We inspect large upright panels at several hundred assembly lines and want to bring one camera station to each line. We need a mobile upright gantry that moves an inspection camera sideways and up and down. We will run the machines and pay for their repairs ourselves.

1. The camera mount reaches every point of a vertical area 1,500 mm wide, from 800 to 1,600 mm above the floor.
2. It carries 3 kg of camera, lens, light and holder on a 1/4-20 tripod screw to ISO 1222.
3. With that load it travels at 400 mm/s sideways and 300 mm/s vertically, and returns to a position within ±0.1 mm.
4. It rolls through doorways 2,100 mm high and 1,200 mm wide. It is at most 2,400 mm long and 100 kg.
5. At the line it stands on slightly uneven concrete without rocking. It does not tip when someone pushes 1,700 mm above the floor with 150 N.
6. If power fails, the camera sinks no more than 50 mm. There is an emergency stop, and motion returns only after a separate reset.
7. It plugs into our 230 V, 16 A blue sockets. Drives, controls and camera share a budget of 350 W.
8. Our inspection PC sends moves and reads positions over RS-422. The machine triggers camera and light at set positions.
9. Motors have the NEMA 23 flange and an 8 mm shaft, which our stores hold.
10. It works two shifts a day in a dry hall. Our technicians change worn parts with hand tools, and we want few different spares.
11. We expect to take 100 a year and aim at €6,500 each.

## Design

**What the brief turns into**

1. **Travel.** I give 1,676 mm sideways and 1,000 mm vertically. Beyond each end lie 12 mm on X and 8 mm on Z to a polyurethane bumper, and the drives must stop within the last 11 and 7.
2. **Moving masses (estimates).** The Z carriage with its plate is 1.1 kg, so with the camera Z lifts 4.1 kg. The column adds 8.2 kg, so X moves 12.3 kg.
3. **Tipping.** 150 N × 1.7 m = 255 N m. Against 87 kg × 9.81 = 853 N, that needs 299 mm from the centre of mass to the pads. I allow 100 mm for an off-centre mass and 10 mm for the pads' offset in the casters, and put the outer casters 460 mm from the middle, on feet 1,020 long.

**Holding a long column still**

4. **Two horizontal axes, not one.** A single upper axis saves a module. But the camera then works 864 mm below a carriage whose rollers stand 60 mm apart, so 0.01 mm of roller play becomes 0.14 mm at the camera, over the limit. I guide the column at both ends, on modules 1,020 mm apart.
5. **Letting the two ends disagree.** The column hangs on one dowel of the upper carriage, while a dowel of the lower one slides in a slot. Shoulder screws of 6 mm in 8.5 mm holes leave 1.25 mm of play all round. The joint follows about 0.9° of skew, or 16 mm over 1,020. The drivers stop all axes at 2 mm of lag.

**Moving it fast enough for the money**

6. **Belt, not screw.** A screw with a 14 mm core and 1.75 m between bearings whirls at about 550 rpm. At 10 mm lead, 400 mm/s needs 2,400 rpm. A 16-tooth pulley of 5 mm pitch moves 80 mm a turn, so the motor turns at 300 rpm without a reducer.
7. **Closed-loop steppers, not servos.** At such low speed a stepper does the work for less, which the price aim favours. On the 12.7 mm pitch radius, 0.9 N m running gives 70 N and 1.3 N m holding gives 102 N. A 1,000-line encoder, read four times a line, gives 0.02 mm a count.
8. **Z force.** Weight takes 40 N. Stopping from 300 mm/s in 7 mm takes 6.4 m/s², another 26 N. The total is 66 N against 70 N. The rotor and pulleys add a few newtons, and the 102 N hold only at standstill, so a reserve isn't shown.
9. **X force.** Stopping from 400 mm/s in 7 mm, as on Z, would take 11.4 m/s² × 12.3 kg = 140 N. Two motors, one on each module, give 140 N running and 204 N at standstill. They do not share the load evenly: at the top of its travel the camera stands above the upper carriage, so the upper motor takes about three quarters of it. That would be some 105 N by estimate, well over its 70 N running. The X switches therefore leave 11 mm. The stop then takes 140 × 7 / 11 = 89 N, still more than one motor's 70 N running, and the upper motor's share is 105 × 7 / 11 = 67 N.
10. **Rollers on shafts, not ball rails.** Rails need straight machined seats along 1.84 m. Here two hardened 6 mm shafts lie in grooves of the extruded body, whose lips are rolled shut. Four grooved rollers carry each carriage, and two sit on eccentric bushes that take out the play.
11. **Power failure.** A 2 N m brake on the Z motor holds 157 N at the belt against 40 N of weight.

**A frame that stays light and adjustable**

12. **Slotted 40 mm aluminium profile.** A welded steel frame would need machined seats to bring the modules parallel. Profile is adjusted at assembly, and its slots take brackets and clips anywhere along a bar. Four braces leaning 30° stiffen the posts fore and aft. Two short arms point forward from the post tops.
13. **Upper beam.** It lies on the posts and carries the column. With the module body screwed along it, I estimate 0.8 mm of sag at mid-span, to be measured.
14. **Eight levelling casters.** Each has a wheel for moving and a pad for standing.

**Leads and controls**

15. **The column's leads** run in a chain lying on its side on the upper beam. Its 48 mm radius is eight diameters of the thickest lead. The camera's lead hangs in a loop behind the column.
16. **Control box.** It holds a 24 V, 350 W supply, three drivers, a safety relay, two contactors and one controller board. A stop drops the brake at once and cuts motor power 0.3 s later, so the motor holds the load until the brake has it.

**How the pieces are made at 100 machines a year**

- *Frame bars and module bodies:* 6063, sawn and drilled. The bodies need their own extrusion die, which three bodies a machine share.
- *Corner gussets:* one A380 die casting for all 26 corners, 2,600 a year, with draft and two drilled holes.
- *Housings, carriages, column, tool and caster plates, belt clamps:* milled 6061. Each housing has one straight bore for both bearings.
- *Motor adapters, covers, pulley flanges, pulley shafts, eccentric bushes:* turned; the shafts are ground on their seats. Guide shafts are cut from hardened bar. Pulleys are cut from toothed bar.
- *Belt jaws:* milled C45, with a groove for each belt tooth.
- *Brackets, clevises, end plates, flags, chain trough, box:* laser cut and, where needed, bent, so no press tools.
- *Caps and bumpers:* moulded in ABS and TPU. *Shelf:* routed plywood. *Gasket:* die-cut sponge.
- *Bought:* motors, couplings, belts, bearings, rollers, chains, casters, switches, switchgear and fasteners.

**Assembly**

1. Slide the nuts into the profiles and fit the casters. Join feet, rails, posts and beams, then fit the braces, the second stop button, the shelf and the bars that carry the box.
2. For each module, lay in the shafts and roll the lips. Slide on the carriage, fit housings and pulleys, then thread and tension the belt.
3. Fit adapter, coupling, motor and switches.
4. Mount both X modules parallel, hang the Z module, then add the tool plate and chains.
5. Fit the box, lay the cables, lower the pads, level and home.

**Service**

All three modules share carriage, rollers, housings, pulleys and bearings. Belts are open-ended and clamped at the carriage, so the housings stay on when a belt is changed. The plate that covers the clamps comes off first, on X together with the column. A motor comes off with four screws and one coupling screw, reached through a window. The brake leaves with the Z motor, so before that motor or the Z belt comes off, the carriage must stand at its lower end, where the bumper catches it. If the motor is dead, a strap from the column's top must hold the carriage; it isn't in the model yet and must be added before release.

**Check against the brief**

1. Reach: met; 1,676 mm wide, 690 to 1,690 mm above the floor.
2. Payload and thread: met at rest; 40 N of lifted weight against 70 N, on a captive 1/4-20 screw with a locating pin. For motion, see 3.
3. Speed and ±0.1 mm: to be tested. With the camera high, a full-speed X stop in 11 mm asks 67 N of the upper motor, and a Z stop 66 N, each against 70 N. That is too close on estimated masses: weighed masses and the motor's torque curve must show a reserve, or the stopping distances must grow.
4. Size: met without the guard, to be measured with it; about 2,130 × 1,050 × 1,827 mm with the casters swung outward. Mass: 87 kg estimated without the guard, which may add 13 kg at most; to be weighed with it.
5. Tipping: met; 853 N × 0.35 m = 299 N m against 255. Standing without rocking: to be tested on site.
6. Sinking: about 12 mm estimated with a 20 ms brake, to be tested. Stop and separate reset: provided.
7. Power: met at 24 V; 13.1 A × 24 V = 314 W for drives, controls and camera, against 350. The supply's own losses may bring the draw at the socket to about 360 W when all three motors take full current. Question to the buyer: does the budget count there? If so, it is missed, and the drivers' current must be limited. The plug fits the blue socket.
8. RS-422 and triggering: leads drawn; the board's circuit and firmware have still to be designed, then tested.
9. NEMA 23: met; a 38.2 mm register takes the 38.1 mm pilot, and the coupling the 8 mm shaft.
10. Two shifts: life to be tested. Shared spares: met. Hand tools: missed for single guide shafts and pulley bearings. The guide shafts are rolled into the body and the bearings pressed on the pulley shafts, so each is changed as a complete unit. Question to the buyer: may complete pulley units and bodies with shafts be the spares?
11. Price: not costed. Steppers, rollers, stock profile and untooled sheet parts serve it.

Weak spots, of which I accept the first two:
- Beam sag shifts the camera's height along X. It repeats, so it can be mapped.
- The guides have no bellows.
- The three switch leads have identical plugs, and so do the three driver leads. The nine in-line connectors on the coil are alike too, motor power and encoders included. This one I don't accept: they need different keying before release. Printed sleeves and socket numbers, not yet in the model either, would not prevent a mix-up.

**Not yet safe beside the moving column**

The stop button on the box is 365 mm above the floor, which is low for a standing person. A second one therefore sits on the back of the left post, at 1,150 mm. Its two contacts lie in series with those of the first, so either button stops the machine.

Keeping people clear of the column is missed, and this holds up release: the model has no guard. Its form and reach have still to be worked out. It must leave the camera's view open, pass the doorway with the machine and add no more than 13 kg. Its contacts go in series with the second button, on the same lead.

design.py (build123d, millimetres) builds the pieces and their assembly, and ends with product, the parts list, where each made piece names the folder of its shop programs. Its other words: bodies: what moves as one, the first standing still; joins: how the copies of a body hold; joints: a tree, each at 0 in the pose drawn; stops: copies that meet at the end of a range; couples: gears, screws, belts and cables; cables: drawn only; order: each copy with the way it comes from, and how far; show: about six seconds of the product at work; carries: the load of its use; yearly: how many are made in a year; spec: the ratings, loads, sizes and flows of such a product; drives: what moves each axis; tools: tool points with their payload. Part 1 of 4:

FILE: design.py
"""Mobile X-Z belt gantry for vision inspection: three 45 mm belt modules on a braced frame of slotted profile."""
import math

from build123d import *


# ---------------------------------------------------------------- frame
PROFILE, PROFILE_CORE, PROFILE_VOID, PROFILE_VOID_PITCH = 40, 6.8, 6, 30  # 40 x 40, slot 8
HALF = PROFILE / 2
SLOT, SLOT_LIP, SLOT_ROOM, SLOT_DEPTH, SLOT_FLOOR = 8.2, 4.3, 20.4, 12.5, 11.2
POST_X, SHORT_POST_X, REAR_RAIL_Y = 1000, 480, 480
FOOT_LENGTH, ARM_LENGTH, CORE_THREAD = 1020, 240, 20
CASTER_HEIGHT, CASTER_FLANGE, CASTER_FLANGE_T, CASTER_HOLES = 84, 73, 6, 58  # levelling caster, size 60, pad lowered
CASTER_PLATE, CASTER_PLATE_T, CASTER_PLATE_SCREWS, PLATE_CORNER = 80, 10, 44, 2
FOOT_CASTER_Y, RAIL_CASTER_X = 460, 340
BASE_Z = CASTER_HEIGHT + CASTER_PLATE_T + PROFILE
LOWER_Z, X_SPACING = 644, 1020
UPPER_Z = LOWER_Z + X_SPACING
SPAN = 2 * POST_X - PROFILE
POST_LENGTH, SHORT_POST_LENGTH = UPPER_Z - HALF - BASE_Z, LOWER_Z - HALF - BASE_Z
GUSSET, GUSSET_WIDTH, GUSSET_LEG, GUSSET_RIB, GUSSET_SCREW = 40, 36, 4.5, 3, 22
CONTACT_WASHER, TOOTHED_WASHER, WAVE_WASHER, LUG_T = (16, 8.2, 1.4), (10, 5.3, 0.6), (12, 6.4, 0.5), 0.8  # outside, bore, thickness
BRACE_LENGTH, BRACE_ANGLE, BRACE_FOOT_Y, BRACE_FOOT_Z = 795, 30, 462, 154
BRACE_BOLTS_LOW, BRACE_BOLTS_HIGH = (14, 36), (BRACE_LENGTH - 48, BRACE_LENGTH - 24)
CLEVIS_T, CLEVIS_WIDTH = 2, PROFILE + 0.3
FOOT_CLEVIS_Y, FOOT_CLEVIS_SCREWS = 438, 36
FOOT_CHEEK = [(-31, 0), (31, 0), (31, 64, 6), (-14, 64, 6), (-31, 30, 6)]
POST_CLEVIS_Z, POST_CLEVIS_SCREWS = 812, 32
POST_CHEEK = [(-28, 0), (28, 0), (28, 62, 4), (-12, 82, 6), (-28, 73, 6)]
CAP_T, BRACE_CAP, BRACE_CAP_SHIFT = 3, (59, 45), 6
PEG_LENGTH, PEG_D, BARB_D, BARBS_Z = 12, 6.88, 7.3, (-4, -8)
SHELF_X, SHELF_Y, SHELF_T, SHELF_NOTCH = (-420, 490), (8, 520), 12, (415, 22)
SHELF_SCREWS_X = (-365, 35, 435)
BEARER_WIDTH, BEARER_T, BEARER_X = 40, 10, 105
TRAY_LENGTH, TRAY_HEIGHT, TRAY_LIP, TRAY_FOOT_Z, TRAY_T = 120, 88, 14, 23, 3
TRAY_LEG, TRAY_DROP, TRAY_SCREWS = 72, 32, 52
TRAY_X = (160, 660)
TRAY_HOLES = [(side * x, z) for side in (-1, 1) for x, z in ((42, 72), (42, 54), (52, 63))]

# ---------------------------------------------------------------- belt module: x along it, y across, z from its back
OVERTRAVEL = {"X": 12, "Z": 8}  # from the end of the working range to the bumper
X_STROKE, Z_STROKE, X_POSE, Z_MIDDLE, TOOL_Z = 1700, 1000 + 2 * OVERTRAVEL["Z"], -200, 1190, 1155  # strokes from bumper to bumper
MODULE_WIDTH, MODULE_DEPTH = 45, 55
SIDE = MODULE_WIDTH / 2
CHANNEL_WIDTH, CHANNEL_Z = 32, 50.5
GROOVE, GROOVE_LIP, GROOVE_ROOM, GROOVE_DEPTH, GROOVE_Z, GROOVE_NUT = 5.6, 2, 10, 8.2, 23, 5  # slots for M5 nuts
ROD_D, ROD_Y, ROD_Z, ROD_MOUTH, ROD_BEAD = 6, 21, 44, 6.2, (1.6, 0.5)  # mouth and bead of the groove as extruded
PORT_Y, PORT_Z, PORT_THREAD, DOWEL_Y, DOWEL_Z = 15, 7, 16, 17, 34
DOWEL_D, DOWEL_LENGTH, DOWEL_PRESS, DOWEL_SLIP, DOWEL_PILOT = 4, 12, 3.98, 4.03, 3.9
HOLLOW = [(6.8, 10, 1), (6.8, 2, 1), (11, 2, 1), (11, 11, 1), (20.5, 11, 1), (20.5, 16.2, 1), (12.5, 16.2, 1),
          (12.5, 38, 1), (16, 41, 1), (16, 48.5, 1)]
MODULE_SCREWS_X = range(-750, 751, 300)
TEETH, BELT_PITCH, BELT_WIDTH, BELT_BACK, BELT_TOOTH = 16, 5, 20, 1, 1.2  # T5 belt
LEAD = TEETH * BELT_PITCH
PULLEY_D, PULLEY_WIDTH, PULLEY_ROOT, PULLEY_GAP = 24.6, 21, 21.5, (1.75, 2.8)
PULLEY_BORE, PULLEY_SEAT = 16, 16.04
AXIS_X, AXIS_Z = 30, 43
BELT_Z = AXIS_Z + PULLEY_D / 2
BEARING_BORE, BEARING_D, BEARING_WIDTH, BEARING_LAND = 15, 28, 7, 19.2  # 6902
JOURNAL_D, SEAT_D, END_FLOAT, STUB_D, STUB_END = 15.01, 28.01, 0.3, 8, 39  # journals k5, seats H7
FLANGE_D, FLANGE_T, FLANGE_HUB, FLANGE_WIDTH, FLANGE_BORE = 27, 1.2, 18, 1.85, 15.05
BEARING_Y = PULLEY_WIDTH / 2 + FLANGE_WIDTH
RECESS_Y = BEARING_Y + BEARING_WIDTH + END_FLOAT / 2
HOUSING_LENGTH, HOUSING_HEIGHT, HOUSING_NOSE, HOUSING_BEVEL, HOUSING_GRIP = 55, 68, 18, 20, 33
RECESS_D, COVER_D, COVER_EYE, COVER_RELIEF, COVER_RELIEF_DEPTH, COVER_PCD = 46, 45.8, 12, 25, 1, 36
COVER_T = SIDE - RECESS_Y
COVER_HOLES = [(COVER_PCD / 2 * math.cos(a), COVER_PCD / 2 * math.sin(a)) for a in map(math.radians, range(45, 360, 90))]
WINDOW, WINDOW_R, WINDOW_DEPTH = (26, 31), 4.5, 28
DRIVE_OUTLINE = [(0, 0), (0, HOUSING_HEIGHT), (-HOUSING_LENGTH, HOUSING_HEIGHT, HOUSING_NOSE), (-HOUSING_LENGTH, 0, 4)]
RETURN_OUTLINE = [(0, 0), (0, HOUSING_HEIGHT), (-HOUSING_LENGTH, HOUSING_HEIGHT, 6), (-HOUSING_LENGTH, HOUSING_BEVEL, 4),
                  (HOUSING_BEVEL - HOUSING_LENGTH, 0, 4)]
BUMPER_LENGTH, BUMPER_WIDTH, BUMPER_HEIGHT, BUMPER_Z, BUMPER_FLOOR = 15, 28, 12, 64, 3.5
ADAPTER_D, ADAPTER_LENGTH, ADAPTER_FLANGE, ADAPTER_BORE, ADAPTER_SEAT = 45.9, 46, 7, 27, 21
ADAPTER_WINDOW, ADAPTER_WINDOW_Z, ADAPTER_LIP = (14, 28), 21, 4
MOTOR, MOTOR_CORNER, MOTOR_HOLES, MOTOR_PILOT, MOTOR_SHAFT, MOTOR_EAR = 57, 4.5, 47.14, 38.1, 22, 5  # NEMA 23 flange
REGISTER_D, REGISTER_DEPTH = 38.2, 2
X_MOTOR, Z_MOTOR = (10, 48, 62), (10, 52, 90, 96)  # where each section ends
POWER_BOOT, X_ENCODER_BOOT, Z_ENCODER_BOOT, BOOT_LENGTH = 24, 55, 66, 5
COUPLING_D, COUPLING_HUB, COUPLING_Z, COUPLING_SCREW = 25, 10, 7, (8.2, 3.5)
CARRIAGE_LENGTH, CARRIAGE_WIDTH, CARRIAGE_LOW, CARRIAGE_WEB, CARRIAGE_TOP, CARRIAGE_GAP = 104, 90, 34, 58, 70, 50
BRIDGE, NOTCH_WIDTH, NOTCH_R = 20, 34, 4.5
ROLLER_X, ROLLER_Y, ROLLER_D, ROLLER_WIDTH, ROLLER_POCKET = 30, 31.5, 17, 8, 19
ROLLER_GROOVE, ROLLER_PRELOAD = 3.05, 0.02  # the eccentric bushes set the preload
ROLLER_SEAT = ROD_Z + ROLLER_WIDTH / 2
BUSH_D, BUSH_SEAT, BUSH_LENGTH, BUSH_Z, BUSH_THROW, BUSH_SLOT = 9.97, 10, 16, 52, 0.5, (1.5, 2)
PLATE_LENGTH, PLATE_T, PLATE_SCREW_X, PLATE_SCREW_Y, PLATE_DOWEL_Y = 110, 10, 44, 36, 25
FLANK_SCREWS, FLANK_Z, FLANK_THREAD = 28, 46, 8
SHOULDER_D, SHOULDER_LENGTH, SHOULDER_THREAD, FLOAT, WAVE_GAP, WAVE_SEAT = 6, 5, 9.5, 1.25, 0.7, 15
SEAT_WIDTH, SEAT_RIB, PIVOT_SLOT = MODULE_WIDTH + 0.5, 3, 3  # the seat takes the widest extrusion
COLUMN_GRIP = 4.5  # the heads of the column's screws lie 0.5 under the sliding face
BOSS_D, BOSS_HEIGHT, BOSS_CHAMFER = 40, 8, 3
CAMERA_THREAD, CAMERA_SCREW, CAMERA_TIP, CAMERA_PROUD = 6.35, 11.5, 5.5, 4.5  # captive 1/4-20 UNC tripod screw, ISO 1222
CAMERA_HEAD_HOLE, CAMERA_RELIEF, CAMERA_PIN_X = 11, 1.5, 14  # the locating pin stands as in ISO 1222
END_PLATE_T = (PLATE_LENGTH - CARRIAGE_LENGTH) / 2
KEY_HOLE = 4
END_SCREWS = [(y, z) for y in (-34, 34) for z in (40, 51)]
CLAMP_LENGTH, CLAMP_WIDTH, CLAMP_LEDGE, CLAMP_RIB, CLAMP_HEIGHT, CLAMP_X = 30, 31, 5, 14, 13.6, 28.5
CLAMP_SCREWS, JAW_T, JAW_GROOVE, JAW_DEPTH, TENSION_Z = (20, 25), 4, 2.8, BELT_TOOTH + 0.1, 64  # for T5 teeth, ISO 17396
JAW_GROOVES = CLAMP_LENGTH // BELT_PITCH
SWITCH_SIZE, SWITCH_GAP, SWITCH_TRIP = (26, 16, 9), 1.5, 1  # it trips 1 beyond the working range
SWITCH_PAST = {axis: PLATE_LENGTH / 2 - room + SWITCH_TRIP for axis, room in OVERTRAVEL.items()}
FLAG_LENGTH, FLAG_SCREW_Y = 12, 40
SNAP_WIDTH, SNAP_WALL, SNAP_BARB, SNAP_DEPTH = 7, 0.6, 0.3, 3.6  # cover strip for a module's slot
CHAIN_Z, CHAIN_PITCH, CHAIN_LINKS, CHAIN_Y, CHAIN_EYE = 515, 20, 52, 18, 5
CHAIN_WIDTH, CHAIN_T, CHAIN_ROOM, CHAIN_FLOOR = 26, 10, 15, 1.5
HANGER_Z, HANGER_WIDTH, HANGER_T, HANGER_WALL, HANGER_FOOT, HANGER_SCREWS, HANGER_EYE = (885, 1345), 38, 1.5, 10.5, 31, 80, 28
ANCHOR_Z, ANCHOR_LENGTH, ANCHOR_WIDTH, ANCHOR_SCREWS, ANCHOR_BOLTS = 1535, 50, 31, 30, 16
BRACKET_T, BRACKET_REACH, BRACKET_FRONT, BRACKET_BACK = 1.5, 63, 56, 0
SOCKET_D, SOCKET_LENGTH, SOCKET_X, SOCKET_Z = 10, 32, -49, 0

# ---------------------------------------------------------------- X cable chain: on its side, on and behind the upper beam
LINK_T, LINK_HEIGHT, LINK_ROOM, LINK_R, LINK_SLACK = 20, 21, 15, 48, 10  # the bend is 8 diameters of the thickest cable
LINK_X, LINK_Y, END_TUBE, END_LENGTH, END_TONGUE, END_PAD, END_BOLTS = -100, 9, 12, 38, 9, 2, (20, 32)
LINK_Z = UPPER_Z + HALF + LINK_HEIGHT / 2
BEND_X = LINK_X + (X_POSE - X_STROKE / 2 - LINK_SLACK) / 2
TROUGH_X, TROUGH_T, TROUGH_WALL, TROUGH_SCREWS_X = (-1018, -58), 1.5, 20, range(-950, -100, 280)
TROUGH_Y = LINK_Y + 2 * LINK_R + LINK_T / 2 + END_PAD
TOW_T, TOW_BASE, TOW_DROP, TOW_NECK_Y = 2, (44, 20), 19, -25
TOW_Y = LINK_Y - LINK_T / 2 - END_PAD
FENCE_T, FENCE_HEIGHT = 2, 5


def body_length(stroke):
    return stroke + PLATE_LENGTH + 2 * BUMPER_LENGTH


def belt_length(stroke):
    """Round both pulleys and through the whole length of both jaws, in whole teeth."""
    loop, gap = 2 * (body_length(stroke) + 2 * AXIS_X) + LEAD, 2 * CLAMP_X - CLAMP_LENGTH
    return int((loop - gap) // BELT_PITCH) * BELT_PITCH


# ---------------------------------------------------------------- control box: origin in the middle of its underside
BOX_AT = (670, 260, BASE_Z + BEARER_T)
DOOR_SIZE, BOX_HEIGHT, DOOR_LIP, BOX_T = (300, 400), 200, 20, 1.5
GASKET_SIZE, GASKET_WIDTH, GASKET_T, GASKET_SQUEEZE, SHEET_CORNER = (283, 385), 5, 4, 1.1, 4  # soft EPDM sponge, modulus 0.05 MPa at most
SHELL_SIZE, SHELL_RIM, END_SHOULDER = (293, 395), 14, 191.5
SHELL_HEIGHT = BOX_HEIGHT - BOX_T - GASKET_T + GASKET_SQUEEZE
HINGE_X, HINGE_Z, HINGE_LENGTH, HINGE_LEAF, HINGE_T, HINGE_PIN, KNUCKLE = 148.7, 177.5, 360, 13, 0.8, 2.4, 30
LOCK_HOLE, LOCK_HOLE_R = 20.2, 6.5  # for a 22 mm barrel with flats of 20
LOCK_AT, BUTTONS_AT, STOP_AT, PANEL_HOLE = (-100, 0), ((-90, 90), (-45, 90)), (5, 90), 22.3
PANEL_AT, PANEL_SIZE, PANEL_SCREWS, PANEL_EYE = (5, 152), (240, 66, 14), (216, 44), 16
DOOR_STUD_AT, SHELL_STUD_AT, STUD_D = (-118, -165), (-170, 30), 5
AXIS_GLANDS_AT = [(y, z) for y in (20, 55, 90) for z in (70, 105, 140)]
CAMERA_GLAND_AT, HOST_GLAND_AT, GUARD_GLAND_AT, EARTH_GLAND_AT, MAINS_GLAND_AT = (-15, 70), (-15, 105), (-15, 140), (141, 70), (141, 105)
GLANDS_AT = [*AXIS_GLANDS_AT, CAMERA_GLAND_AT, HOST_GLAND_AT, GUARD_GLAND_AT, EARTH_GLAND_AT]
CHASSIS_SIZE, CHASSIS_T, SPACER_HEIGHT, BOX_SCREW_Y, CLINCH_D = (260, 362), 2, 8, 171, 5.4
CHASSIS_Z = BOX_T + SPACER_HEIGHT + CHASSIS_T
SUPPLY_AT, SUPPLY_SIZE, SUPPLY_SCREWS = (70, -50), (115, 215, 30), (50, 150)
DRIVERS_AT, DRIVER_SIZE, DRIVER_SCREWS = [(x, -95) for x in (-105, -65, -25)], (27, 100, 69), 112
STRIP_Z, STRIP_HEIGHT, SUPPLY_PITCH, FILTER_PITCH, FILTER_STRIP_Y, DRIVER_PLUG_X, DRIVER_PLUG_PITCH = 10, 8, 9.5, 8.25, 14, 5, 32
FILTER_AT, FILTER_SIZE, FILTER_SCREWS = (103, 115), (52, 50, 30), 62
DIN_AT, DIN_LENGTH, DIN_SCREWS, DIN_GAP = (-25, 120), 200, 180, 0.4
DIN_SIZES = {"Mains terminals": (18, 56, 40, 48, 3, 1), "Terminal block": (54, 56, 40, 48, 12, 1), "Fuse terminals": (31, 58, 42, 66, 5, 1),
             "Contactor": (18, 86, 46, 64, 3, 1), "Safety relay": (22.5, 99, 85, 112, 4, 2),
             "Breaker": (36, 80, 50, 75, 2, 1)}  # width, length, shoulder, height, poles, rows
DIN_ROW = ("Mains terminals", "Terminal block", "Fuse terminals", "Contactor", "Contactor", "Safety relay", "Breaker")
DIN_DEVICES_X = [DIN_AT[0] - DIN_LENGTH / 2 + sum(DIN_SIZES[left][0] + DIN_GAP for left in DIN_ROW[:k]) + DIN_SIZES[piece][0] / 2
                 for k, piece in enumerate(DIN_ROW)]
BOARD_AT, BOARD_SIZE, BOARD_T, BOARD_SCREWS, STANDOFF, STANDOFF_D = (-60, 22), (120, 90), 1.6, (110, 80), 10, 4.2
BOARD_HOLES = [(x * BOARD_SCREWS[0] / 2, y * BOARD_SCREWS[1] / 2) for x in (-1, 0, 1) for y in (-1, 1)]
DRIVER_PLUGS, SWITCH_PLUGS = [(-40, -36), (-17, -36), (17, -36)], [(-43, 36), (-28, 36), (-13, 36)]
PANEL_PLUG, BUTTON_PLUG, SUPPLY_PLUG, BRAKE_PLUG = (40, -36), (50, -18), (41, 36), (19, 36)
HOST_PLUG, CAMERA_PLUG = (-52, -20), (-52, 20)
BRAKE_PLUG_PITCH = 3.96  # JST VH

# ---------------------------------------------------------------- harness
COIL_AT, COIL_R, COIL_LANE, CONNECTOR_LENGTH, PLUG_D = (325, 335), 108, 14, 56, 45
LANE, LOOP_Z, DOOR_LOOP, BUNDLE_D, LEADS_D = 6.5, 1468, 80, 13, (4, 5, 6, 4.5)  # leads: switches, encoder, motor, camera
CLIP_T, TRUNK_CLIP, BEAM_CLIP, COLUMN_CLIP = 2, (26, 8, 36, 16), (BUNDLE_D, 8, 31, 16), (BUNDLE_D, 4, 19, 9)  # loop, screw, offset, width
LEAD_CLIP, SOCKET_CLIP, LEAD_CLIP_Z, PILLAR = (11, 4, 12, 9), (SOCKET_D, 4, 20, 9), 1510, (10, 4.3, 26)
RAIL_CLIPS_X, POST_CLIPS_Z, BEAM_CLIPS_X = (-750, -150, 250), (320, 540, 1000, 1400), (-880, -480, -80)
FRAME_LUG_X = 510
STATION_Z, STATION_CASE, STATION_EARS, STATION_SCREWS = 1150, (96, 38, 45), (138, 3), 118  # second stop button, on the left post
TRUNK_X, TRUNK_Y = -POST_X - TRUNK_CLIP[2], HALF + CLIP_T + TRUNK_CLIP[0] / 2

PITCH = {3: 0.5, 4: 0.7, 5: 0.8, 6: 1, 8: 1.25}
CLEARANCE = {3: 3.4, 4: 4.5, 5: 5.5, 6: 6.6, 8: 9}
COUNTERSINK = {3: 6.8, 6: 13.6, 8: 18}
COUNTERBORE, HEAD_HOLE, ADAPTER_COUNTERBORE = 10, 9.5, 6  # for the heads of M5, M5 and M3
LEAD_IN = 0.3
SMALL_THREAD, COVER_THREAD, COVER_DRILL, PLATE_THREAD, ROLLER_THREAD = 8.5, 8, 12, 12.5, 14
X, Y, Z = Vector(1, 0, 0), Vector(0, 1, 0), Vector(0, 0, 1)
BELOW, ABOVE = (Align.CENTER, Align.CENTER, Align.MAX), (Align.CENTER, Align.CENTER, Align.MIN)
CUT = Mode.SUBTRACT


# ================================================================ features
def corners(width, height, centre=(0, 0)):
    return [(centre[0] + i * width / 2, centre[1] + j * height / 2) for i, j in ((1, 1), (-1, 1), (-1, -1), (1, -1))]


def mirrored(half):
    """The whole outline from its half on +x."""
    return [*half, *((-p[0], *p[1:]) for p in reversed(half))]


def outline(points):
    """A sketch through (x, y) or (x, y, corner radius)."""
    with BuildSketch() as sketch:
        Polygon(*(p[:2] for p in points), align=None)
        for x, y, radius in (p for p in points if len(p) == 3):
            fillet(sketch.vertices().sort_by_distance((x, y, 0))[0], radius)
    return sketch.sketch


def facing(normal, points):
    return Locations(*(Plane(origin=p, z_dir=normal).location for p in points))


def level(z, points):
    return Locations(*((x, y, z) for x, y in points))


def block(x, y, z, mode=Mode.ADD):
    """A box between the limits x, y and z."""
    with Locations(tuple((a + b) / 2 for a, b in (x, y, z))):
        Box(*(abs(b - a) for a, b in (x, y, z)), mode=mode)


def across(size):
    return -size / 2, size / 2


def disc(d, z0, z1, mode=Mode.ADD):
    with Locations((0, 0, z0)):
        Cylinder(d / 2, z1 - z0, align=ABOVE, mode=mode)


def slab(size, radius, z0, z1, mode=Mode.ADD):
    extrude(Plane.XY.offset(z0) * outline([(*p, radius) for p in corners(*size)]), z1 - z0, mode=mode)


def drill(d, depth):
    Cylinder(d / 2, depth, align=BELOW, mode=CUT)


def tap(d, depth, drilled=None):
    drill(d, depth)
    drill(d - PITCH[d], drilled or depth + 3 * PITCH[d])


def countersink(d, depth):
    CounterSinkHole(CLEARANCE[d] / 2, COUNTERSINK[d] / 2, depth, 90)


def lead_in(d):
    Cone(d / 2, d / 2 + LEAD_IN, LEAD_IN, align=BELOW, mode=CUT)


def hexagon(flats, z0, z1, mode=Mode.ADD):
    with BuildSketch(Plane.XY.offset(z0)) as sketch:
        RegularPolygon(flats / 2, 6, major_radius=False)
    extrude(sketch.sketch, z1 - z0, mode=mode)


def turned(points):
    """Revolves (radius, z) about the z axis."""
    revolve(Plane.XZ * outline(points), Axis.Z)


def channel(width, height, t):
    """A bent U, open upward, with an inside radius of one thickness."""
    return outline(mirrored([(width / 2, 0, 2 * t), (width / 2, height), (width / 2 - t, height), (width / 2 - t, t, t)]))


# ================================================================ frame
def frame_section():
    lip, floor = HALF - SLOT_LIP, HALF - SLOT_DEPTH
    slot = outline(mirrored([(SLOT_FLOOR / 2, floor, 1), (SLOT_ROOM / 2, floor + (SLOT_ROOM - SLOT_FLOOR) / 2, 1),
                             (SLOT_ROOM / 2, lip, 0.6), (SLOT / 2, lip), (SLOT / 2, HALF - 0.6), (SLOT / 2 + 1.2, HALF + 0.6)]))
    with BuildSketch() as section:
        RectangleRounded(PROFILE, PROFILE, 2)
        with PolarLocations(0, 4):
            add(slot, mode=CUT)
        Circle(PROFILE_CORE / 2, mode=CUT)
        with GridLocations(PROFILE_VOID_PITCH, PROFILE_VOID_PITCH, 2, 2):
            RectangleRounded(PROFILE_VOID, PROFILE_VOID, 1, mode=CUT)
    return section.sketch


def frame_bar(length, tapped_ends=(), module_holes=False):
    with BuildPart() as bar:
        extrude(frame_section(), length)
        for end in tapped_ends:
            with facing(Z if end else -Z, [(0, 0, end)]):
                drill(8, CORE_THREAD)
        if module_holes:
            with facing(Y, [(0, HALF, length / 2 + x) for x in MODULE_SCREWS_X]):
                drill(CLEARANCE[5], PROFILE)
                drill(HEAD_HOLE, SLOT_LIP + 1)
    return bar.part


def make_foot():
    return frame_bar(FOOT_LENGTH)


def make_base_rail():
    return frame_bar(SPAN)


def make_post():
    return frame_bar(POST_LENGTH)


def make_short_post():
    return frame_bar(SHORT_POST_LENGTH)


def make_arm():
    return frame_bar(ARM_LENGTH, [ARM_LENGTH])


def make_lower_beam():
    return frame_bar(SPAN, module_holes=True)


def make_upper_beam():
    return frame_bar(SPAN + 2 * PROFILE, [0, SPAN + 2 * PROFILE], True)


def mitre_plane(z):
    """The level top of a brace, in the brace's own coordinates."""
    return Plane(Location((0, 0, z), (0, -BRACE_ANGLE, 0)))


def make_brace():
    with BuildPart() as brace:
        extrude(frame_section(), BRACE_LENGTH + HALF)
        split(bisect_by=mitre_plane(BRACE_LENGTH), keep=Keep.BOTTOM)
        with facing(Y, [(0, HALF, z) for z in BRACE_BOLTS_LOW + BRACE_BOLTS_HIGH]):
            drill(CLEARANCE[6], PROFILE)
    return brace.part


def on_brace(distance):
    """(y, z) on the centre line of a rear brace."""
    lean = math.radians(BRACE_ANGLE)
    return BRACE_FOOT_Y - distance * math.sin(lean), BRACE_FOOT_Z + distance * math.cos(lean)


FOOT_CHEEK_HOLES = [(FOOT_CLEVIS_Y - y, z - BASE_Z) for y, z in map(on_brace, BRACE_BOLTS_LOW)]
POST_CHEEK_HOLES = [(z - POST_CLEVIS_Z, y - HALF) for y, z in map(on_brace, BRACE_BOLTS_HIGH)]


def clevis(cheek, holes, screws):
    with BuildPart() as bracket:
        extrude(Plane.YZ * channel(CLEVIS_WIDTH + 2 * CLEVIS_T, 100, CLEVIS_T), PROFILE, both=True)
        extrude(Plane.XZ * outline(cheek), PROFILE, both=True, mode=Mode.INTERSECT)
        with facing(Y, [(x, 0, z) for x, z in holes]):
            Hole(CLEARANCE[6] / 2)
        with GridLocations(screws, 0, 2, 1):
            Hole(CLEARANCE[8] / 2)
    return bracket.part


def make_foot_clevis():
    return clevis(FOOT_CHEEK, FOOT_CHEEK_HOLES, FOOT_CLEVIS_SCREWS)


def make_post_clevis():
    return clevis(POST_CHEEK, POST_CHEEK_HOLES, POST_CLEVIS_SCREWS)


GUSSET_PARTING = GUSSET / math.sqrt(2)
GUSSET_HOLES = [(Vector(side, 0, 1).normalized() * GUSSET_SCREW, Vector(-side, 0, 1).normalized()) for side in (1, -1)]


def gusset_casting():
    """The corner lies on the y axis, and the die opens along z."""
    step, floor = GUSSET_LEG / math.sqrt(2), GUSSET_LEG * math.sqrt(2)
    top, half = GUSSET_PARTING + step, GUSSET_WIDTH / 2
    with BuildPart() as gusset:
        extrude(Plane.XZ * outline(mirrored([(2, 2), (GUSSET_PARTING, GUSSET_PARTING), (GUSSET_PARTING - step, top)])), half + 1, both=True)
        extrude(Plane.YZ * outline(mirrored([(half - 0.6, 0), (half, GUSSET_PARTING), (half - 0.3, top + 1)])), GUSSET, both=True, mode=Mode.INTERSECT)
        with BuildPart(mode=CUT) as pocket:
            extrude(Plane.XZ * outline([(0, floor, 3), (GUSSET, floor + GUSSET), (-GUSSET, floor + GUSSET)]), half, both=True)
            extrude(Plane.YZ * outline(mirrored([(half - GUSSET_RIB - 1.2, 0), (half - GUSSET_RIB, top + 1)])), GUSSET, both=True, mode=Mode.INTERSECT)
            fillet([e for e in pocket.edges() if abs(e.center().Y) > half / 2 and e.center().Z < top], 1)
    return gusset.part


def make_gusset():
    with BuildPart() as gusset:
        add(gusset_casting())
        for point, normal in GUSSET_HOLES:
            with facing(-normal, [point]):
                drill(CLEARANCE[8], GUSSET_LEG + 1)
    return gusset.part


def make_end_cap():
    with BuildPart() as cap:
        slab((PROFILE, PROFILE), 2, 0, CAP_T)
        with GridLocations(PROFILE_VOID_PITCH, PROFILE_VOID_PITCH, 2, 2):
            Cone(2, 2.2, 3, align=BELOW)
        Hole(CLEARANCE[8] / 2)
    return cap.part


def make_brace_cap():
    """The peg, along z, grips the core of the brace with two barbs."""
    rise = CAP_T / math.cos(math.radians(BRACE_ANGLE))
    with BuildPart() as cap:
        plan = outline([(*p, 3) for p in corners(*BRACE_CAP, (BRACE_CAP_SHIFT, 0))])
        extrude(Plane.XY.offset(PROFILE) * plan, 2 * PROFILE, dir=-Z, taper=1)
        split(bisect_by=mitre_plane(0), keep=Keep.TOP)
        split(bisect_by=mitre_plane(rise), keep=Keep.BOTTOM)
        with BuildPart():
            barbs = [point for z in BARBS_Z for point in ((PEG_D / 2, z + 0.4), (BARB_D / 2, z), (PEG_D / 2, z - 2))]
            turned([(1.5, CAP_T), (PEG_D / 2, CAP_T), *barbs, (PEG_D / 2 - 0.5, -PEG_LENGTH), (1.7, -PEG_LENGTH)])
            split(bisect_by=mitre_plane(rise / 4), keep=Keep.BOTTOM)
    return cap.part


def make_caster_plate():
    with BuildPart() as plate:
        slab((CASTER_PLATE, CASTER_PLATE), PLATE_CORNER, 0, CASTER_PLATE_T)
        with level(CASTER_PLATE_T, corners(CASTER_HOLES, CASTER_HOLES)):
            countersink(6, CASTER_PLATE_T)
        with facing(-Z, [(x, 0, 0) for x in across(CASTER_PLATE_SCREWS)]):
            countersink(8, CASTER_PLATE_T)
    return plate.part


SHELF_OUTLINE = [(SHELF_X[0], SHELF_Y[0], 3), (SHELF_NOTCH[0], SHELF_Y[0], 3), (*SHELF_NOTCH, 6), (SHELF_X[1], SHELF_NOTCH[1], 3),
                 (SHELF_X[1], SHELF_Y[1], 3), (SHELF_X[0], SHELF_Y[1], 3)]


def make_shelf():
    with BuildPart() as shelf:
        extrude(outline(SHELF_OUTLINE), SHELF_T)
        with level(SHELF_T, [(x, REAR_RAIL_Y) for x in SHELF_SCREWS_X]):
            countersink(8, SHELF_T)
    return shelf.part


BEARER_TAPS = [BOX_AT[1] + y for y in (-BOX_SCREW_Y, BOX_SCREW_Y)]


def make_bearer():
    with BuildPart() as bearer:
        block(across(BEARER_WIDTH), (-HALF, REAR_RAIL_Y + HALF), (0, BEARER_T))
        with level(BEARER_T, [(0, 0), (0, REAR_RAIL_Y)]):
            countersink(8, BEARER_T)
        with level(BEARER_T, [(0, y) for y in BEARER_TAPS]):
            drill(6, BEARER_T)
    return bearer.part


TRAY_RELIEF_Z = TRAY_FOOT_Z + 2 * TRAY_T + 2


def make_tray_bracket():
    """z = 0 is the top of the beam. The wall guides the X chain, and the two feet reach over it; the leg takes the rear slot."""
    t, back = TRAY_T, HALF + TRAY_T
    with BuildPart() as bracket:
        front = back - TRAY_LIP
        section = [(front, TRAY_FOOT_Z), (back, TRAY_FOOT_Z, 2 * t), (back, TRAY_HEIGHT, 2 * t), (front, TRAY_HEIGHT),
                   (front, TRAY_HEIGHT - t), (HALF, TRAY_HEIGHT - t, t), (HALF, TRAY_FOOT_Z + t, t), (front, TRAY_FOOT_Z + t)]
        extrude(Plane.YZ * outline(section), TRAY_LENGTH / 2, both=True)
        block(across(TRAY_LEG + 2 * t), (front, back), (0, TRAY_RELIEF_Z), CUT)
        block(across(TRAY_LEG), (HALF, back), (-TRAY_DROP, TRAY_RELIEF_Z))
        with facing(Y, [(x, back, -HALF) for x in across(TRAY_SCREWS)]):
            drill(CLEARANCE[8], t)
        with facing(Y, [(x, back, z) for x, z in TRAY_HOLES]):
            drill(CLEARANCE[5], t)
    return bracket.part


def make_chain_trough():
    """z = 0 is the top of the beam, with which the floor is flush"""
    t = TROUGH_T
    with BuildPart() as trough:
        section = [(HALF, -TRAY_DROP), (HALF + t, -TRAY_DROP), (HALF + t, -t, t), (TROUGH_Y + t, -t, 2 * t),
                   (TROUGH_Y + t, TROUGH_WALL), (TROUGH_Y, TROUGH_WALL), (TROUGH_Y, 0, t), (HALF, 0, 2 * t)]
        extrude(Plane.YZ.offset(TROUGH_X[0]) * outline(section), TROUGH_X[1] - TROUGH_X[0], dir=X)
        with facing(Y, [(x, HALF + t, -HALF) for x in TROUGH_SCREWS_X]):
            drill(CLEARANCE[8], t)
        with facing(Y, [(LINK_X + x, TROUGH_Y + t, LINK_HEIGHT / 2) for x in END_BOLTS]):
            drill(CLEARANCE[3], t)
    return trough.part


TOW_SCREWS = [(x, -HALF - FLANK_Z) for x in across(FLANK_SCREWS)]
TOW_BOLT_Z = HALF + LINK_HEIGHT / 2 - CARRIAGE_WIDTH / 2


def tow_outline(end):
    """The arm seen from above, as far back as y = end."""
    (right, rear), _, (_, front), _ = corners(*TOW_BASE, (0, -HALF - FLANK_Z))
    neck = LINK_X + END_LENGTH
    return [(right, front, 3), (right, rear, 3), (neck + TOW_NECK_Y - rear, rear, 6), (neck, TOW_NECK_Y, 6), (neck, end), (LINK_X, end),
            (LINK_X, TOW_NECK_Y, 6), (LINK_X + TOW_NECK_Y - front, front, 6)]


def make_tow_arm():
    """z = 0 is the top of the upper carriage; the flange takes the moving end of the X chain"""
    t = TOW_T
    with BuildPart() as arm:
        extrude(outline(tow_outline(TOW_Y - 2 * t)), t, dir=Z)
        flange = [(TOW_Y - 3 * t, 0), (TOW_Y - t, 0, t), (TOW_Y - t, -TOW_DROP), (TOW_Y, -TOW_DROP), (TOW_Y, t, 2 * t), (TOW_Y - 3 * t, t)]
        extrude(Plane.YZ.offset(LINK_X) * outline(flange), END_LENGTH, dir=X)
        with level(t, TOW_SCREWS):
            drill(CLEARANCE[4], t)
        with facing(Y, [(LINK_X + x, TOW_Y, TOW_BOLT_Z) for x in END_BOLTS]):
            drill(CLEARANCE[3], t)
    return arm.part


def make_chain_bracket():
    """y = 0 is the flank of the Z body, z = 0 its back."""
    t, front = HANGER_T, HANGER_WALL + HANGER_T
    with BuildPart() as bracket:
        section = [(0, HANGER_FOOT), (0, HANGER_WALL, 2 * t), (t - HANGER_WIDTH, HANGER_WALL, t), (t - HANGER_WIDTH, 0),
                   (-HANGER_WIDTH, 0), (-HANGER_WIDTH, front, 2 * t), (-t, front, t), (-t, HANGER_FOOT)]
        extrude(Plane.YZ * outline(section), TRAY_LENGTH / 2, both=True)
        with facing(Y, [(x, 0, GROOVE_Z) for x in across(HANGER_SCREWS)]):
            drill(CLEARANCE[5], t)
        with level(front, [(x, -HANGER_EYE) for x in across(HANGER_SCREWS)]):
            drill(CLEARANCE[3], t)
    return bracket.part


def make_chain_anchor():
    """The angle from which the column's chain hangs by its end link; y = 0 is the flank of the Z body, z = 0 its back."""
    t, front = HANGER_T, HANGER_WALL + HANGER_T
    with BuildPart() as anchor:
        section = [(0, HANGER_FOOT), (0, HANGER_WALL, 2 * t), (-ANCHOR_WIDTH, HANGER_WALL), (-ANCHOR_WIDTH, front), (-t, front, t), (-t, HANGER_FOOT)]
        extrude(Plane.YZ * outline(section), ANCHOR_LENGTH / 2, both=True)
        with facing(Y, [(x, 0, GROOVE_Z) for x in across(ANCHOR_SCREWS)]):
            drill(CLEARANCE[5], t)
        with level(front, [(x, -CHAIN_Y) for x in across(ANCHOR_BOLTS)]):
            drill(CLEARANCE[3], t)
    return anchor.part


SOCKET_NUT_Z = SOCKET_Z + SOCKET_CLIP[2]


def make_tool_bracket():
    """In the Z carriage's coordinates. It reaches round the chain brackets and carries the camera's socket."""
    t, flank, wall = BRACKET_T, -CARRIAGE_WIDTH / 2, -BRACKET_REACH
    with BuildPart() as bracket:
        section = [(flank, BRACKET_FRONT), (flank, CARRIAGE_LOW, 2 * t), (wall, CARRIAGE_LOW, t), (wall, BRACKET_BACK), (wall - t, BRACKET_BACK),
                   (wall - t, CARRIAGE_LOW + t, 2 * t), (flank - t, CARRIAGE_LOW + t, t), (flank - t, BRACKET_FRONT)]
        extrude(Plane.YZ * outline(section), PLATE_LENGTH / 2, both=True)
        with facing(Y, [(x, flank, FLANK_Z) for x in across(FLANK_SCREWS)]):
            drill(CLEARANCE[4], t)
        with facing(Y, [(SOCKET_X, wall, SOCKET_NUT_Z)]):
            drill(CLINCH_D, t)
    return bracket.part


# ================================================================ belt module
def module_section(rolled=True):
    """As extruded, each shaft groove is open and its lips carry a bead, which is rolled down onto the shaft."""
    groove = outline(mirrored([(GROOVE / 2, -1), (GROOVE / 2, GROOVE_LIP), (GROOVE_ROOM / 2, GROOVE_LIP), (GROOVE_ROOM / 2, GROOVE_DEPTH, 0.6)]))
    lip = CHANNEL_WIDTH / 2
    shell = outline(mirrored([(SIDE, 0, 1.5), (SIDE, MODULE_DEPTH, 2), (lip, MODULE_DEPTH, 0.6), (lip, CHANNEL_Z, 0.5)]))
    hollow = outline(mirrored(HOLLOW))
    with BuildSketch() as section:
        add(shell)
        add(hollow, mode=CUT)
        with Locations(Location(), Location((SIDE, GROOVE_Z), 90), Location((-SIDE, GROOVE_Z), -90)):
            add(groove, mode=CUT)
        for side in () if rolled else (-1, 1):
            with Locations((side * SIDE, ROD_Z)):
                RectangleRounded(2 * ROD_BEAD[1], ROD_MOUTH + 2 * ROD_BEAD[0], 0.4)
            with Locations((side * (ROD_Y - ROD_D / 2 + ROD_MOUTH), ROD_Z)):
                SlotOverall(2 * ROD_MOUTH, ROD_MOUTH, mode=CUT)
        for y, z, d in ((ROD_Y, ROD_Z, ROD_D), (PORT_Y, PORT_Z, 5 - PITCH[5]))[not rolled:]:
            with Locations((y, z), (-y, z)):
                Circle(d / 2, mode=CUT)
    return section.sketch


def module_body(stroke, rolled=True):
    half = body_length(stroke) / 2
    with BuildPart() as body:
        extrude(Plane.YZ * module_section(rolled), half, both=True)
        for end in (-1, 1):
            with facing(X * end, [(end * half, y, PORT_Z) for y in (-PORT_Y, PORT_Y)]):
                drill(5, PORT_THREAD)
            with facing(X * end, [(end * half, y, DOWEL_Z) for y in (-DOWEL_Y, DOWEL_Y)]):
                drill(DOWEL_SLIP, DOWEL_LENGTH / 2 + 4)  # jig-drilled from the solid and reamed
    return body.part


def make_x_body():
    return module_body(X_STROKE)


def make_z_body():
    return module_body(Z_STROKE)


def rod_length(stroke):
    return body_length(stroke) - 1


def guide_shaft(stroke):
    with BuildPart() as shaft:
        disc(ROD_D, *across(rod_length(stroke)))
    return shaft.part


def make_x_shaft():
    return guide_shaft(X_STROKE)


def make_z_shaft():
    return guide_shaft(Z_STROKE)


def housing(shape):
    """x = 0 is the face that meets the body."""
    with BuildPart() as part:
        extrude(Plane.XZ * outline(shape), SIDE, both=True)
        with facing(Y, [(-AXIS_X, 0, AXIS_Z)]):
            Hole(SEAT_D / 2)
        for side in (-1, 1):
            with facing(Y * side, [(-AXIS_X, side * SIDE, AXIS_Z)]):
                drill(RECESS_D, COVER_T)
            with facing(Y * side, [(-AXIS_X, side * RECESS_Y, AXIS_Z)]):
                lead_in(SEAT_D)
            with facing(Y * side, [(x - AXIS_X, side * RECESS_Y, AXIS_Z + z) for x, z in COVER_HOLES]):
                tap(3, COVER_THREAD, COVER_DRILL)
        extrude(Plane.YZ * outline([(*p, WINDOW_R) for p in corners(*WINDOW, (0, AXIS_Z))]), -WINDOW_DEPTH, mode=CUT)
        with facing(X, [(0, y, DOWEL_Z) for y in (-DOWEL_Y, DOWEL_Y)]):
            drill(DOWEL_PRESS, DOWEL_LENGTH / 2)
            drill(DOWEL_PILOT, DOWEL_LENGTH / 2 + 1)
        with facing(X, [(0, 0, BUMPER_Z)]):
            tap(3, SMALL_THREAD)
        with facing(-X, [(-HOUSING_LENGTH, y, PORT_Z) for y in (-PORT_Y, PORT_Y)]):
            drill(CLEARANCE[5], HOUSING_LENGTH)
            drill(COUNTERBORE, HOUSING_LENGTH - HOUSING_GRIP)
    return part.part


def make_drive_housing():
    return housing(DRIVE_OUTLINE)


def make_return_housing():
    return housing(RETURN_OUTLINE)


def pulley_section():
    """Toothed bar stock for a T5 belt, ISO 17396."""
    root, tip = PULLEY_GAP
    gap = outline([(PULLEY_ROOT / 2, -root / 2), (PULLEY_D / 2, -tip / 2), (PULLEY_D / 2, tip / 2), (PULLEY_ROOT / 2, root / 2)])
    with BuildSketch() as section:
        Circle(PULLEY_D / 2)
        with PolarLocations(0, TEETH):
            add(gap, mode=CUT)
    return section.sketch


def make_toothed_pulley():
    with BuildPart() as pulley:
        extrude(pulley_section(), PULLEY_WIDTH / 2, both=True)
        Hole(PULLEY_BORE / 2)
        chamfer(pulley.edges().filter_by(GeomType.CIRCLE).filter_by(lambda e: e.radius < PULLEY_ROOT / 2), LEAD_IN)
    return pulley.part


def pulley_shaft(stub):
    with BuildPart() as shaft:
        disc(PULLEY_SEAT, *across(PULLEY_WIDTH))
        chamfer(shaft.edges().filter_by(GeomType.CIRCLE), 0.5)
        disc(JOURNAL_D, -RECESS_Y, RECESS_Y)
        chamfer([shaft.edges().sort_by(Axis.Z)[end] for end in (0, -1)], 0.5)
        if stub:
            disc(STUB_D, RECESS_Y, STUB_END)
            chamfer(shaft.edges().sort_by(Axis.Z)[-1], 0.5)
    return shaft.part


def make_drive_shaft():
    return pulley_shaft(True)


def make_return_shaft():
    return pulley_shaft(False)


def make_pulley_flange():
    with BuildPart() as flange:
        disc(FLANGE_D, 0, FLANGE_T)
        disc(FLANGE_HUB, 0, FLANGE_WIDTH)
        Hole(FLANGE_BORE / 2)
    return flange.part


def make_bearing_cover():
    with BuildPart() as cover:
        disc(COVER_D, 0, COVER_T)
        disc(COVER_RELIEF, 0, COVER_RELIEF_DEPTH, CUT)
        Hole(COVER_EYE / 2)
        with level(COVER_T, COVER_HOLES):
            countersink(3, COVER_T)
    return cover.part


def make_motor_adapter():
    """z = 0 is the flank of the housing; the barrel pilots in its recess and holds the bearing."""
    with BuildPart() as adapter:
        disc(ADAPTER_D, -COVER_T, ADAPTER_LENGTH)
        chamfer(adapter.edges().sort_by(Axis.Z)[0], 0.5)
        slab((MOTOR, MOTOR), MOTOR_CORNER, ADAPTER_LENGTH - ADAPTER_FLANGE, ADAPTER_LENGTH)
        Hole(COVER_RELIEF / 2)
        disc(ADAPTER_BORE, ADAPTER_LIP - COVER_T, ADAPTER_LENGTH, CUT)
        with level(ADAPTER_LENGTH, [(0, 0)]):
            drill(REGISTER_D, REGISTER_DEPTH)
            lead_in(REGISTER_D)
        with level(ADAPTER_LENGTH, COVER_HOLES):
            Hole(CLEARANCE[3] / 2)
            drill(ADAPTER_COUNTERBORE, ADAPTER_LENGTH - ADAPTER_SEAT)
        with level(ADAPTER_LENGTH, corners(MOTOR_HOLES, MOTOR_HOLES)):
            drill(4, ADAPTER_FLANGE)
        window = outline([(*p, WINDOW_R) for p in corners(*ADAPTER_WINDOW, (0, ADAPTER_WINDOW_Z))])
        extrude(Plane.XZ * window, ADAPTER_D, mode=CUT)
    return adapter.part


def make_bumper():
    with BuildPart() as bumper:
        extrude(outline([(*p, 2) for p in corners(BUMPER_HEIGHT, BUMPER_WIDTH)]), BUMPER_LENGTH, taper=1)
        with level(BUMPER_FLOOR, [(0, 0)]):
            Cone(3.2, 3.4, BUMPER_LENGTH - BUMPER_FLOOR, align=ABOVE, mode=CUT)
        Hole(CLEARANCE[3] / 2)
        with level(0, [(0, y) for y in across(17)]):
            Cone(2.6, 2.3, BUMPER_LENGTH - 3, align=ABOVE, mode=CUT)
    return bumper.part


PLATE_SCREWS = [(x, y) for x in (-PLATE_SCREW_X, 0, PLATE_SCREW_X) for y in (-PLATE_SCREW_Y, PLATE_SCREW_Y)]
PLATE_DOWELS = [(0, -PLATE_DOWEL_Y), (0, PLATE_DOWEL_Y)]

FIXED_ROLLERS = [(x, -ROLLER_Y) for x in (-ROLLER_X, ROLLER_X)]
SET_ROLLERS = [(x, ROLLER_Y) for x in (-ROLLER_X, ROLLER_X)]
BUSHES = [(x + BUSH_THROW, y) for x, y in SET_ROLLERS]
FLAG_SCREWS = corners(CARRIAGE_LENGTH - FLAG_LENGTH, 2 * FLAG_SCREW_Y)


def make_carriage():
    half = CARRIAGE_LENGTH / 2
    with BuildPart() as carriage:
        block(across(CARRIAGE_LENGTH), across(CARRIAGE_WIDTH), (CARRIAGE_LOW, CARRIAGE_TOP))
        block(across(CARRIAGE_LENGTH), across(CARRIAGE_GAP), (CARRIAGE_LOW, CARRIAGE_WEB), CUT)
        for end in (-1, 1):
            notch = outline([(*p, NOTCH_R) for p in corners(half, NOTCH_WIDTH, (end * (half + BRIDGE) / 2, 0))])
            extrude(notch, CARRIAGE_TOP, mode=CUT)
            with facing(X * end, [(end * half, y, z) for y, z in END_SCREWS]):
                tap(3, SMALL_THREAD)
        with level(ROLLER_SEAT, FIXED_ROLLERS + SET_ROLLERS):
            drill(ROLLER_POCKET, ROLLER_SEAT - CARRIAGE_LOW)
        with facing(-Z, [(x, y, ROLLER_SEAT) for x, y in FIXED_ROLLERS]):
            tap(5, ROLLER_THREAD)
        with facing(-Z, [(x, y, CARRIAGE_LOW) for x, y in FLAG_SCREWS]):
            tap(3, SMALL_THREAD)
        with level(CARRIAGE_TOP, BUSHES):
            drill(BUSH_SEAT, CARRIAGE_TOP - BUSH_Z)
            Hole(CLEARANCE[6] / 2)
        with level(CARRIAGE_TOP, PLATE_SCREWS):
            tap(5, PLATE_THREAD)
        with level(CARRIAGE_TOP, PLATE_DOWELS):
            drill(DOWEL_PRESS, DOWEL_LENGTH / 2)
            drill(DOWEL_PILOT, DOWEL_LENGTH / 2 + 1)
        for side in (-1, 1):
            with facing(Y * side, [(x, side * CARRIAGE_WIDTH / 2, FLANK_Z) for x in across(FLANK_SCREWS)]):
                tap(4, FLANK_THREAD)
        with facing(X, [(BRIDGE / 2, 0, TENSION_Z)]):
            drill(4, BRIDGE)
    return carriage.part


FLAG_Z = GROOVE_Z + SWITCH_SIZE[1] / 2 + SWITCH_GAP  # the end plates and their flags trip the proximity switches
END_OUTLINE = mirrored([(CARRIAGE_GAP / 2, CARRIAGE_WEB, 1.5), (CARRIAGE_GAP / 2, FLAG_Z, 1), (CARRIAGE_WIDTH / 2, FLAG_Z, 1),
                        (CARRIAGE_WIDTH / 2, CARRIAGE_TOP, 1)])


def make_end_plate():
    with BuildPart() as plate:
        extrude(outline(END_OUTLINE), END_PLATE_T)
        with level(0, END_SCREWS):
            Hole(CLEARANCE[3] / 2)
        with level(0, [(0, TENSION_Z)]):
            Hole(KEY_HOLE / 2)  # key hole for the tension screw
    return plate.part


FLAG_T = CARRIAGE_LOW - FLAG_Z
FLAG_OUTLINE = mirrored([(FLAG_LENGTH / 2, width / 2 - FLAG_SCREW_Y, 1) for width in (CARRIAGE_GAP, CARRIAGE_WIDTH)])


def make_switch_flag():
    """Lies on the back of the carriage, flush with the end plate, which keeps it from turning.
    It holds the switch on from its trip point to the bumper"""
    with BuildPart() as flag:
        extrude(outline(FLAG_OUTLINE), FLAG_T, dir=Z)
        Hole(CLEARANCE[3] / 2)
    return flag.part


def make_eccentric_bush():
    with BuildPart() as bush:
        disc(BUSH_D, 0, BUSH_LENGTH)
        chamfer(bush.edges().filter_by(GeomType.CIRCLE), 0.5)
        with level(0, [(-BUSH_THROW, 0)]):
            Hole(2.5)
        block(across(BUSH_D + 1), across(BUSH_SLOT[0]), (BUSH_LENGTH - BUSH_SLOT[1], BUSH_LENGTH), CUT)
    return bush.part


CLAMP_SCREW_Z = TENSION_Z - BELT_Z - BELT_BACK


def make_belt_clamp():
    """Its screw draws the belt to 120 N, with 6.8 of travel at each end: a tooth's pitch, the belt's stretch and 5 to spare.
    The rib slides under the carriage's plate, which keeps the clamp from tipping."""
    with BuildPart() as clamp:
        block(across(CLAMP_LENGTH), across(CLAMP_WIDTH), (0, CLAMP_LEDGE))
        block(across(CLAMP_LENGTH), across(CLAMP_RIB), (0, CLAMP_HEIGHT))
        with level(0, corners(*CLAMP_SCREWS)):
            Hole(CLEARANCE[3] / 2)
        with facing(X, [(0, 0, CLAMP_SCREW_Z)]):
            Hole(CLEARANCE[4] / 2)
    return clamp.part


def make_belt_jaw():
    """A groove for each tooth along its whole length; both ends lie midway between two teeth."""
    with BuildPart() as jaw:
        block(across(CLAMP_LENGTH), across(CLAMP_WIDTH), (-JAW_T, 0))
        with GridLocations(BELT_PITCH, 0, JAW_GROOVES, 1):
            Box(JAW_GROOVE, CLAMP_WIDTH, JAW_DEPTH, align=BELOW, mode=CUT)
        with level(0, corners(*CLAMP_SCREWS)):
            Hole(1.5)
    return jaw.part


COLUMN_SCREWS = [p for p in PLATE_SCREWS if p[0]]
COLUMN_NUTS = [(0, PLATE_SCREW_Y), (0, -8)]
SLIDING_DOWEL, PIVOT_DOWEL = PLATE_DOWELS
DRIVER_HOLE, CLIP_TAP, CLIP_THREAD = 6.6, (-18, CARRIAGE_WIDTH / 2, PLATE_T / 2), 9.5
FLOAT_HOLE, FLOAT_FLOOR = SHOULDER_D + 2 * FLOAT, SHOULDER_LENGTH - WAVE_GAP


def make_column_plate():
    """The column hangs on one dowel of the upper carriage, in the round hole; one dowel of the lower carriage slides in the slot.
    Wave washers under four shoulder screws hold the greased plate flat, so it follows 1.2 of height and 0.9 degree of skew"""
    with BuildPart() as plate:
        slab((PLATE_LENGTH, CARRIAGE_WIDTH), PLATE_CORNER, 0, PLATE_T)
        with level(PLATE_T, [(x, 0) for x in across(SEAT_WIDTH + SEAT_RIB)]):
            Box(SEAT_RIB, CARRIAGE_WIDTH, SEAT_RIB, align=ABOVE)  # the Z body is tightened square against one of these ribs
        with level(PLATE_T, COLUMN_SCREWS):
            CounterBoreHole(FLOAT_HOLE / 2, WAVE_SEAT / 2, PLATE_T - FLOAT_FLOOR)
        with level(PLATE_T, [PIVOT_DOWEL]):
            Hole(DOWEL_SLIP / 2)
        with BuildSketch(), Locations(SLIDING_DOWEL):
            SlotCenterToCenter(PIVOT_SLOT, DOWEL_SLIP, 90)
        extrude(amount=PLATE_T, mode=CUT)
        with facing(-Z, [(x, y, 0) for x, y in COLUMN_NUTS]):
            CounterBoreHole(CLEARANCE[5] / 2, COUNTERBORE / 2, PLATE_T - COLUMN_GRIP)
        with level(PLATE_T, BUSHES):
            Hole(DRIVER_HOLE / 2)  # a screwdriver sets the eccentric bushes through these
        with facing(Y, [CLIP_TAP]):
            tap(4, CLIP_THREAD)
    return plate.part


BOSS_TOP = PLATE_T + BOSS_HEIGHT
CAMERA_SEAT = BOSS_TOP + CAMERA_PROUD - CAMERA_SCREW
CAMERA_PINS = [(-CAMERA_PIN_X, 0), (CAMERA_PIN_X, 0)]


def make_tool_plate():
    """With no camera, the captive screw is parked in the plate's thread. Wound through that, it turns freely and clamps the camera from behind,
    with the plate off; two dowels bring the plate back to its place. A set screw in either M5 hole, turned out 3.5, is the locating pin."""
    with BuildPart() as plate:
        slab((PLATE_LENGTH, CARRIAGE_WIDTH), PLATE_CORNER, 0, PLATE_T)
        with level(PLATE_T, PLATE_SCREWS):
            CounterBoreHole(CLEARANCE[5] / 2, COUNTERBORE / 2, PLATE_T / 2)
        with level(PLATE_T, PLATE_DOWELS):
            Hole(DOWEL_SLIP / 2)
        disc(BOSS_D, PLATE_T, BOSS_TOP)
        chamfer(plate.edges().sort_by(Axis.Z)[-1], BOSS_CHAMFER)
        with facing(-Z, [(0, 0, 0)]):
            CounterBoreHole(CAMERA_THREAD / 2, CAMERA_HEAD_HOLE / 2, CAMERA_SEAT)
        with level(BOSS_TOP, [(0, 0)]):
            drill(CLEARANCE[6], CAMERA_RELIEF)
        with level(BOSS_TOP, CAMERA_PINS):
            tap(5, PLATE_THREAD)
    return plate.part


# ================================================================ control box
BOX_SCREWS = corners(2 * BEARER_X, 2 * BOX_SCREW_Y)
GLAND_HOLES = [*((*p, 12.3) for p in GLANDS_AT), (*MAINS_GLAND_AT, 16.3)]
END_HALF, END_FLANGE_HALF = SHELL_SIZE[0] / 2 - BOX_T, SHELL_SIZE[0] / 2 - SHELL_RIM - 0.5
END_WALL = [(END_HALF, BOX_T, BOX_T), (END_HALF, SHELL_HEIGHT - BOX_T, BOX_T), (END_FLANGE_HALF + BOX_T, SHELL_HEIGHT - BOX_T),
            (END_FLANGE_HALF + BOX_T, END_SHOULDER)]


def make_box_shell():
    t, half, top = BOX_T, SHELL_SIZE[0] / 2, SHELL_HEIGHT
    with BuildPart() as shell:
        section = [(half, 0, 2 * t), (half, top, 2 * t), (half - SHELL_RIM, top), (half - SHELL_RIM, top - t), (half - t, top - t, t), (half - t, t, t)]
        extrude(Plane.XZ * outline(mirrored(section)), SHELL_SIZE[1] / 2, both=True)
        with level(t, BOX_SCREWS):
            drill(CLEARANCE[6], t)
        for y, z, d in GLAND_HOLES:
            with facing(-X, [(-half, y, z)]):
                drill(d, t)
        with facing(X, [(half, *SHELL_STUD_AT)]):
            drill(STUD_D, t)
    return shell.part


def make_box_end():
    """y = 0 is its outer face."""
    t, top = BOX_T, SHELL_HEIGHT
    with BuildPart() as end:
        extrude(Plane.XZ * outline(mirrored(END_WALL)), -t)
        rim = [(0, END_SHOULDER), (t, END_SHOULDER), (t, top - t, t), (SHELL_RIM, top - t), (SHELL_RIM, top), (0, top, 2 * t)]
        extrude(Plane.YZ * outline(rim), END_FLANGE_HALF, both=True)
    return end.part


DOOR_HOLES = [*((*p, PANEL_HOLE) for p in (STOP_AT, *BUTTONS_AT)), (*PANEL_AT, PANEL_EYE), (*DOOR_STUD_AT, STUD_D),
              *((*p, CLEARANCE[4]) for p in corners(*PANEL_SCREWS, PANEL_AT))]
LOCK_WINDOW = [(*p, LOCK_HOLE_R) for p in corners(LOCK_HOLE, LOCK_HOLE, LOCK_AT)]


def make_door():
    """z = 0 is its outer face."""
    width, depth = DOOR_SIZE
    with BuildPart() as door:
        extrude(Plane((0, 0, 0), X, Y) * channel(width, DOOR_LIP, BOX_T), depth / 2 - 2 * BOX_T, both=True)
        extrude(Plane((0, 0, 0), Y, -X) * channel(depth, DOOR_LIP, BOX_T), width / 2 - 2 * BOX_T, both=True)
        for x, y, d in DOOR_HOLES:
            with level(0, [(x, y)]):
                drill(d, BOX_T)
        extrude(outline(LOCK_WINDOW), BOX_T, dir=-Z, mode=CUT)
    return door.part


GASKET_INSIDE = tuple(size - 2 * GASKET_WIDTH for size in GASKET_SIZE)


def make_door_gasket():
    with BuildPart() as gasket:
        slab(GASKET_SIZE, SHEET_CORNER, 0, GASKET_T)
        slab(GASKET_INSIDE, SHEET_CORNER, 0, GASKET_T, CUT)
    return gasket.part


DRIVER_TAPS = [(x, y + dy) for x, y in DRIVERS_AT for dy in across(DRIVER_SCREWS)]
FILTER_TAPS = [(FILTER_AT[0], FILTER_AT[1] + dy) for dy in across(FILTER_SCREWS)]
DIN_TAPS = [(DIN_AT[0] + dx, DIN_AT[1]) for dx in across(DIN_SCREWS)]
STANDOFFS_AT = [(BOARD_AT[0] + x, BOARD_AT[1] + y) for x, y in BOARD_HOLES]
CHASSIS_TAPS = DRIVER_TAPS + FILTER_TAPS + DIN_TAPS
CHASSIS_HOLES = [*((*p, CLEARANCE[6]) for p in BOX_SCREWS), *((*p, CLEARANCE[4]) for p in corners(*SUPPLY_SCREWS, SUPPLY_AT)),
                 *((*p, STANDOFF_D) for p in STANDOFFS_AT), *((*p, CLINCH_D) for p in CHASSIS_TAPS)]


def make_mounting_plate():
    with BuildPart() as plate:
        slab(CHASSIS_SIZE, SHEET_CORNER, -CHASSIS_T, 0)
        for x, y, d in CHASSIS_HOLES:
            with level(0, [(x, y)]):
                Hole(d / 2)
    return plate.part
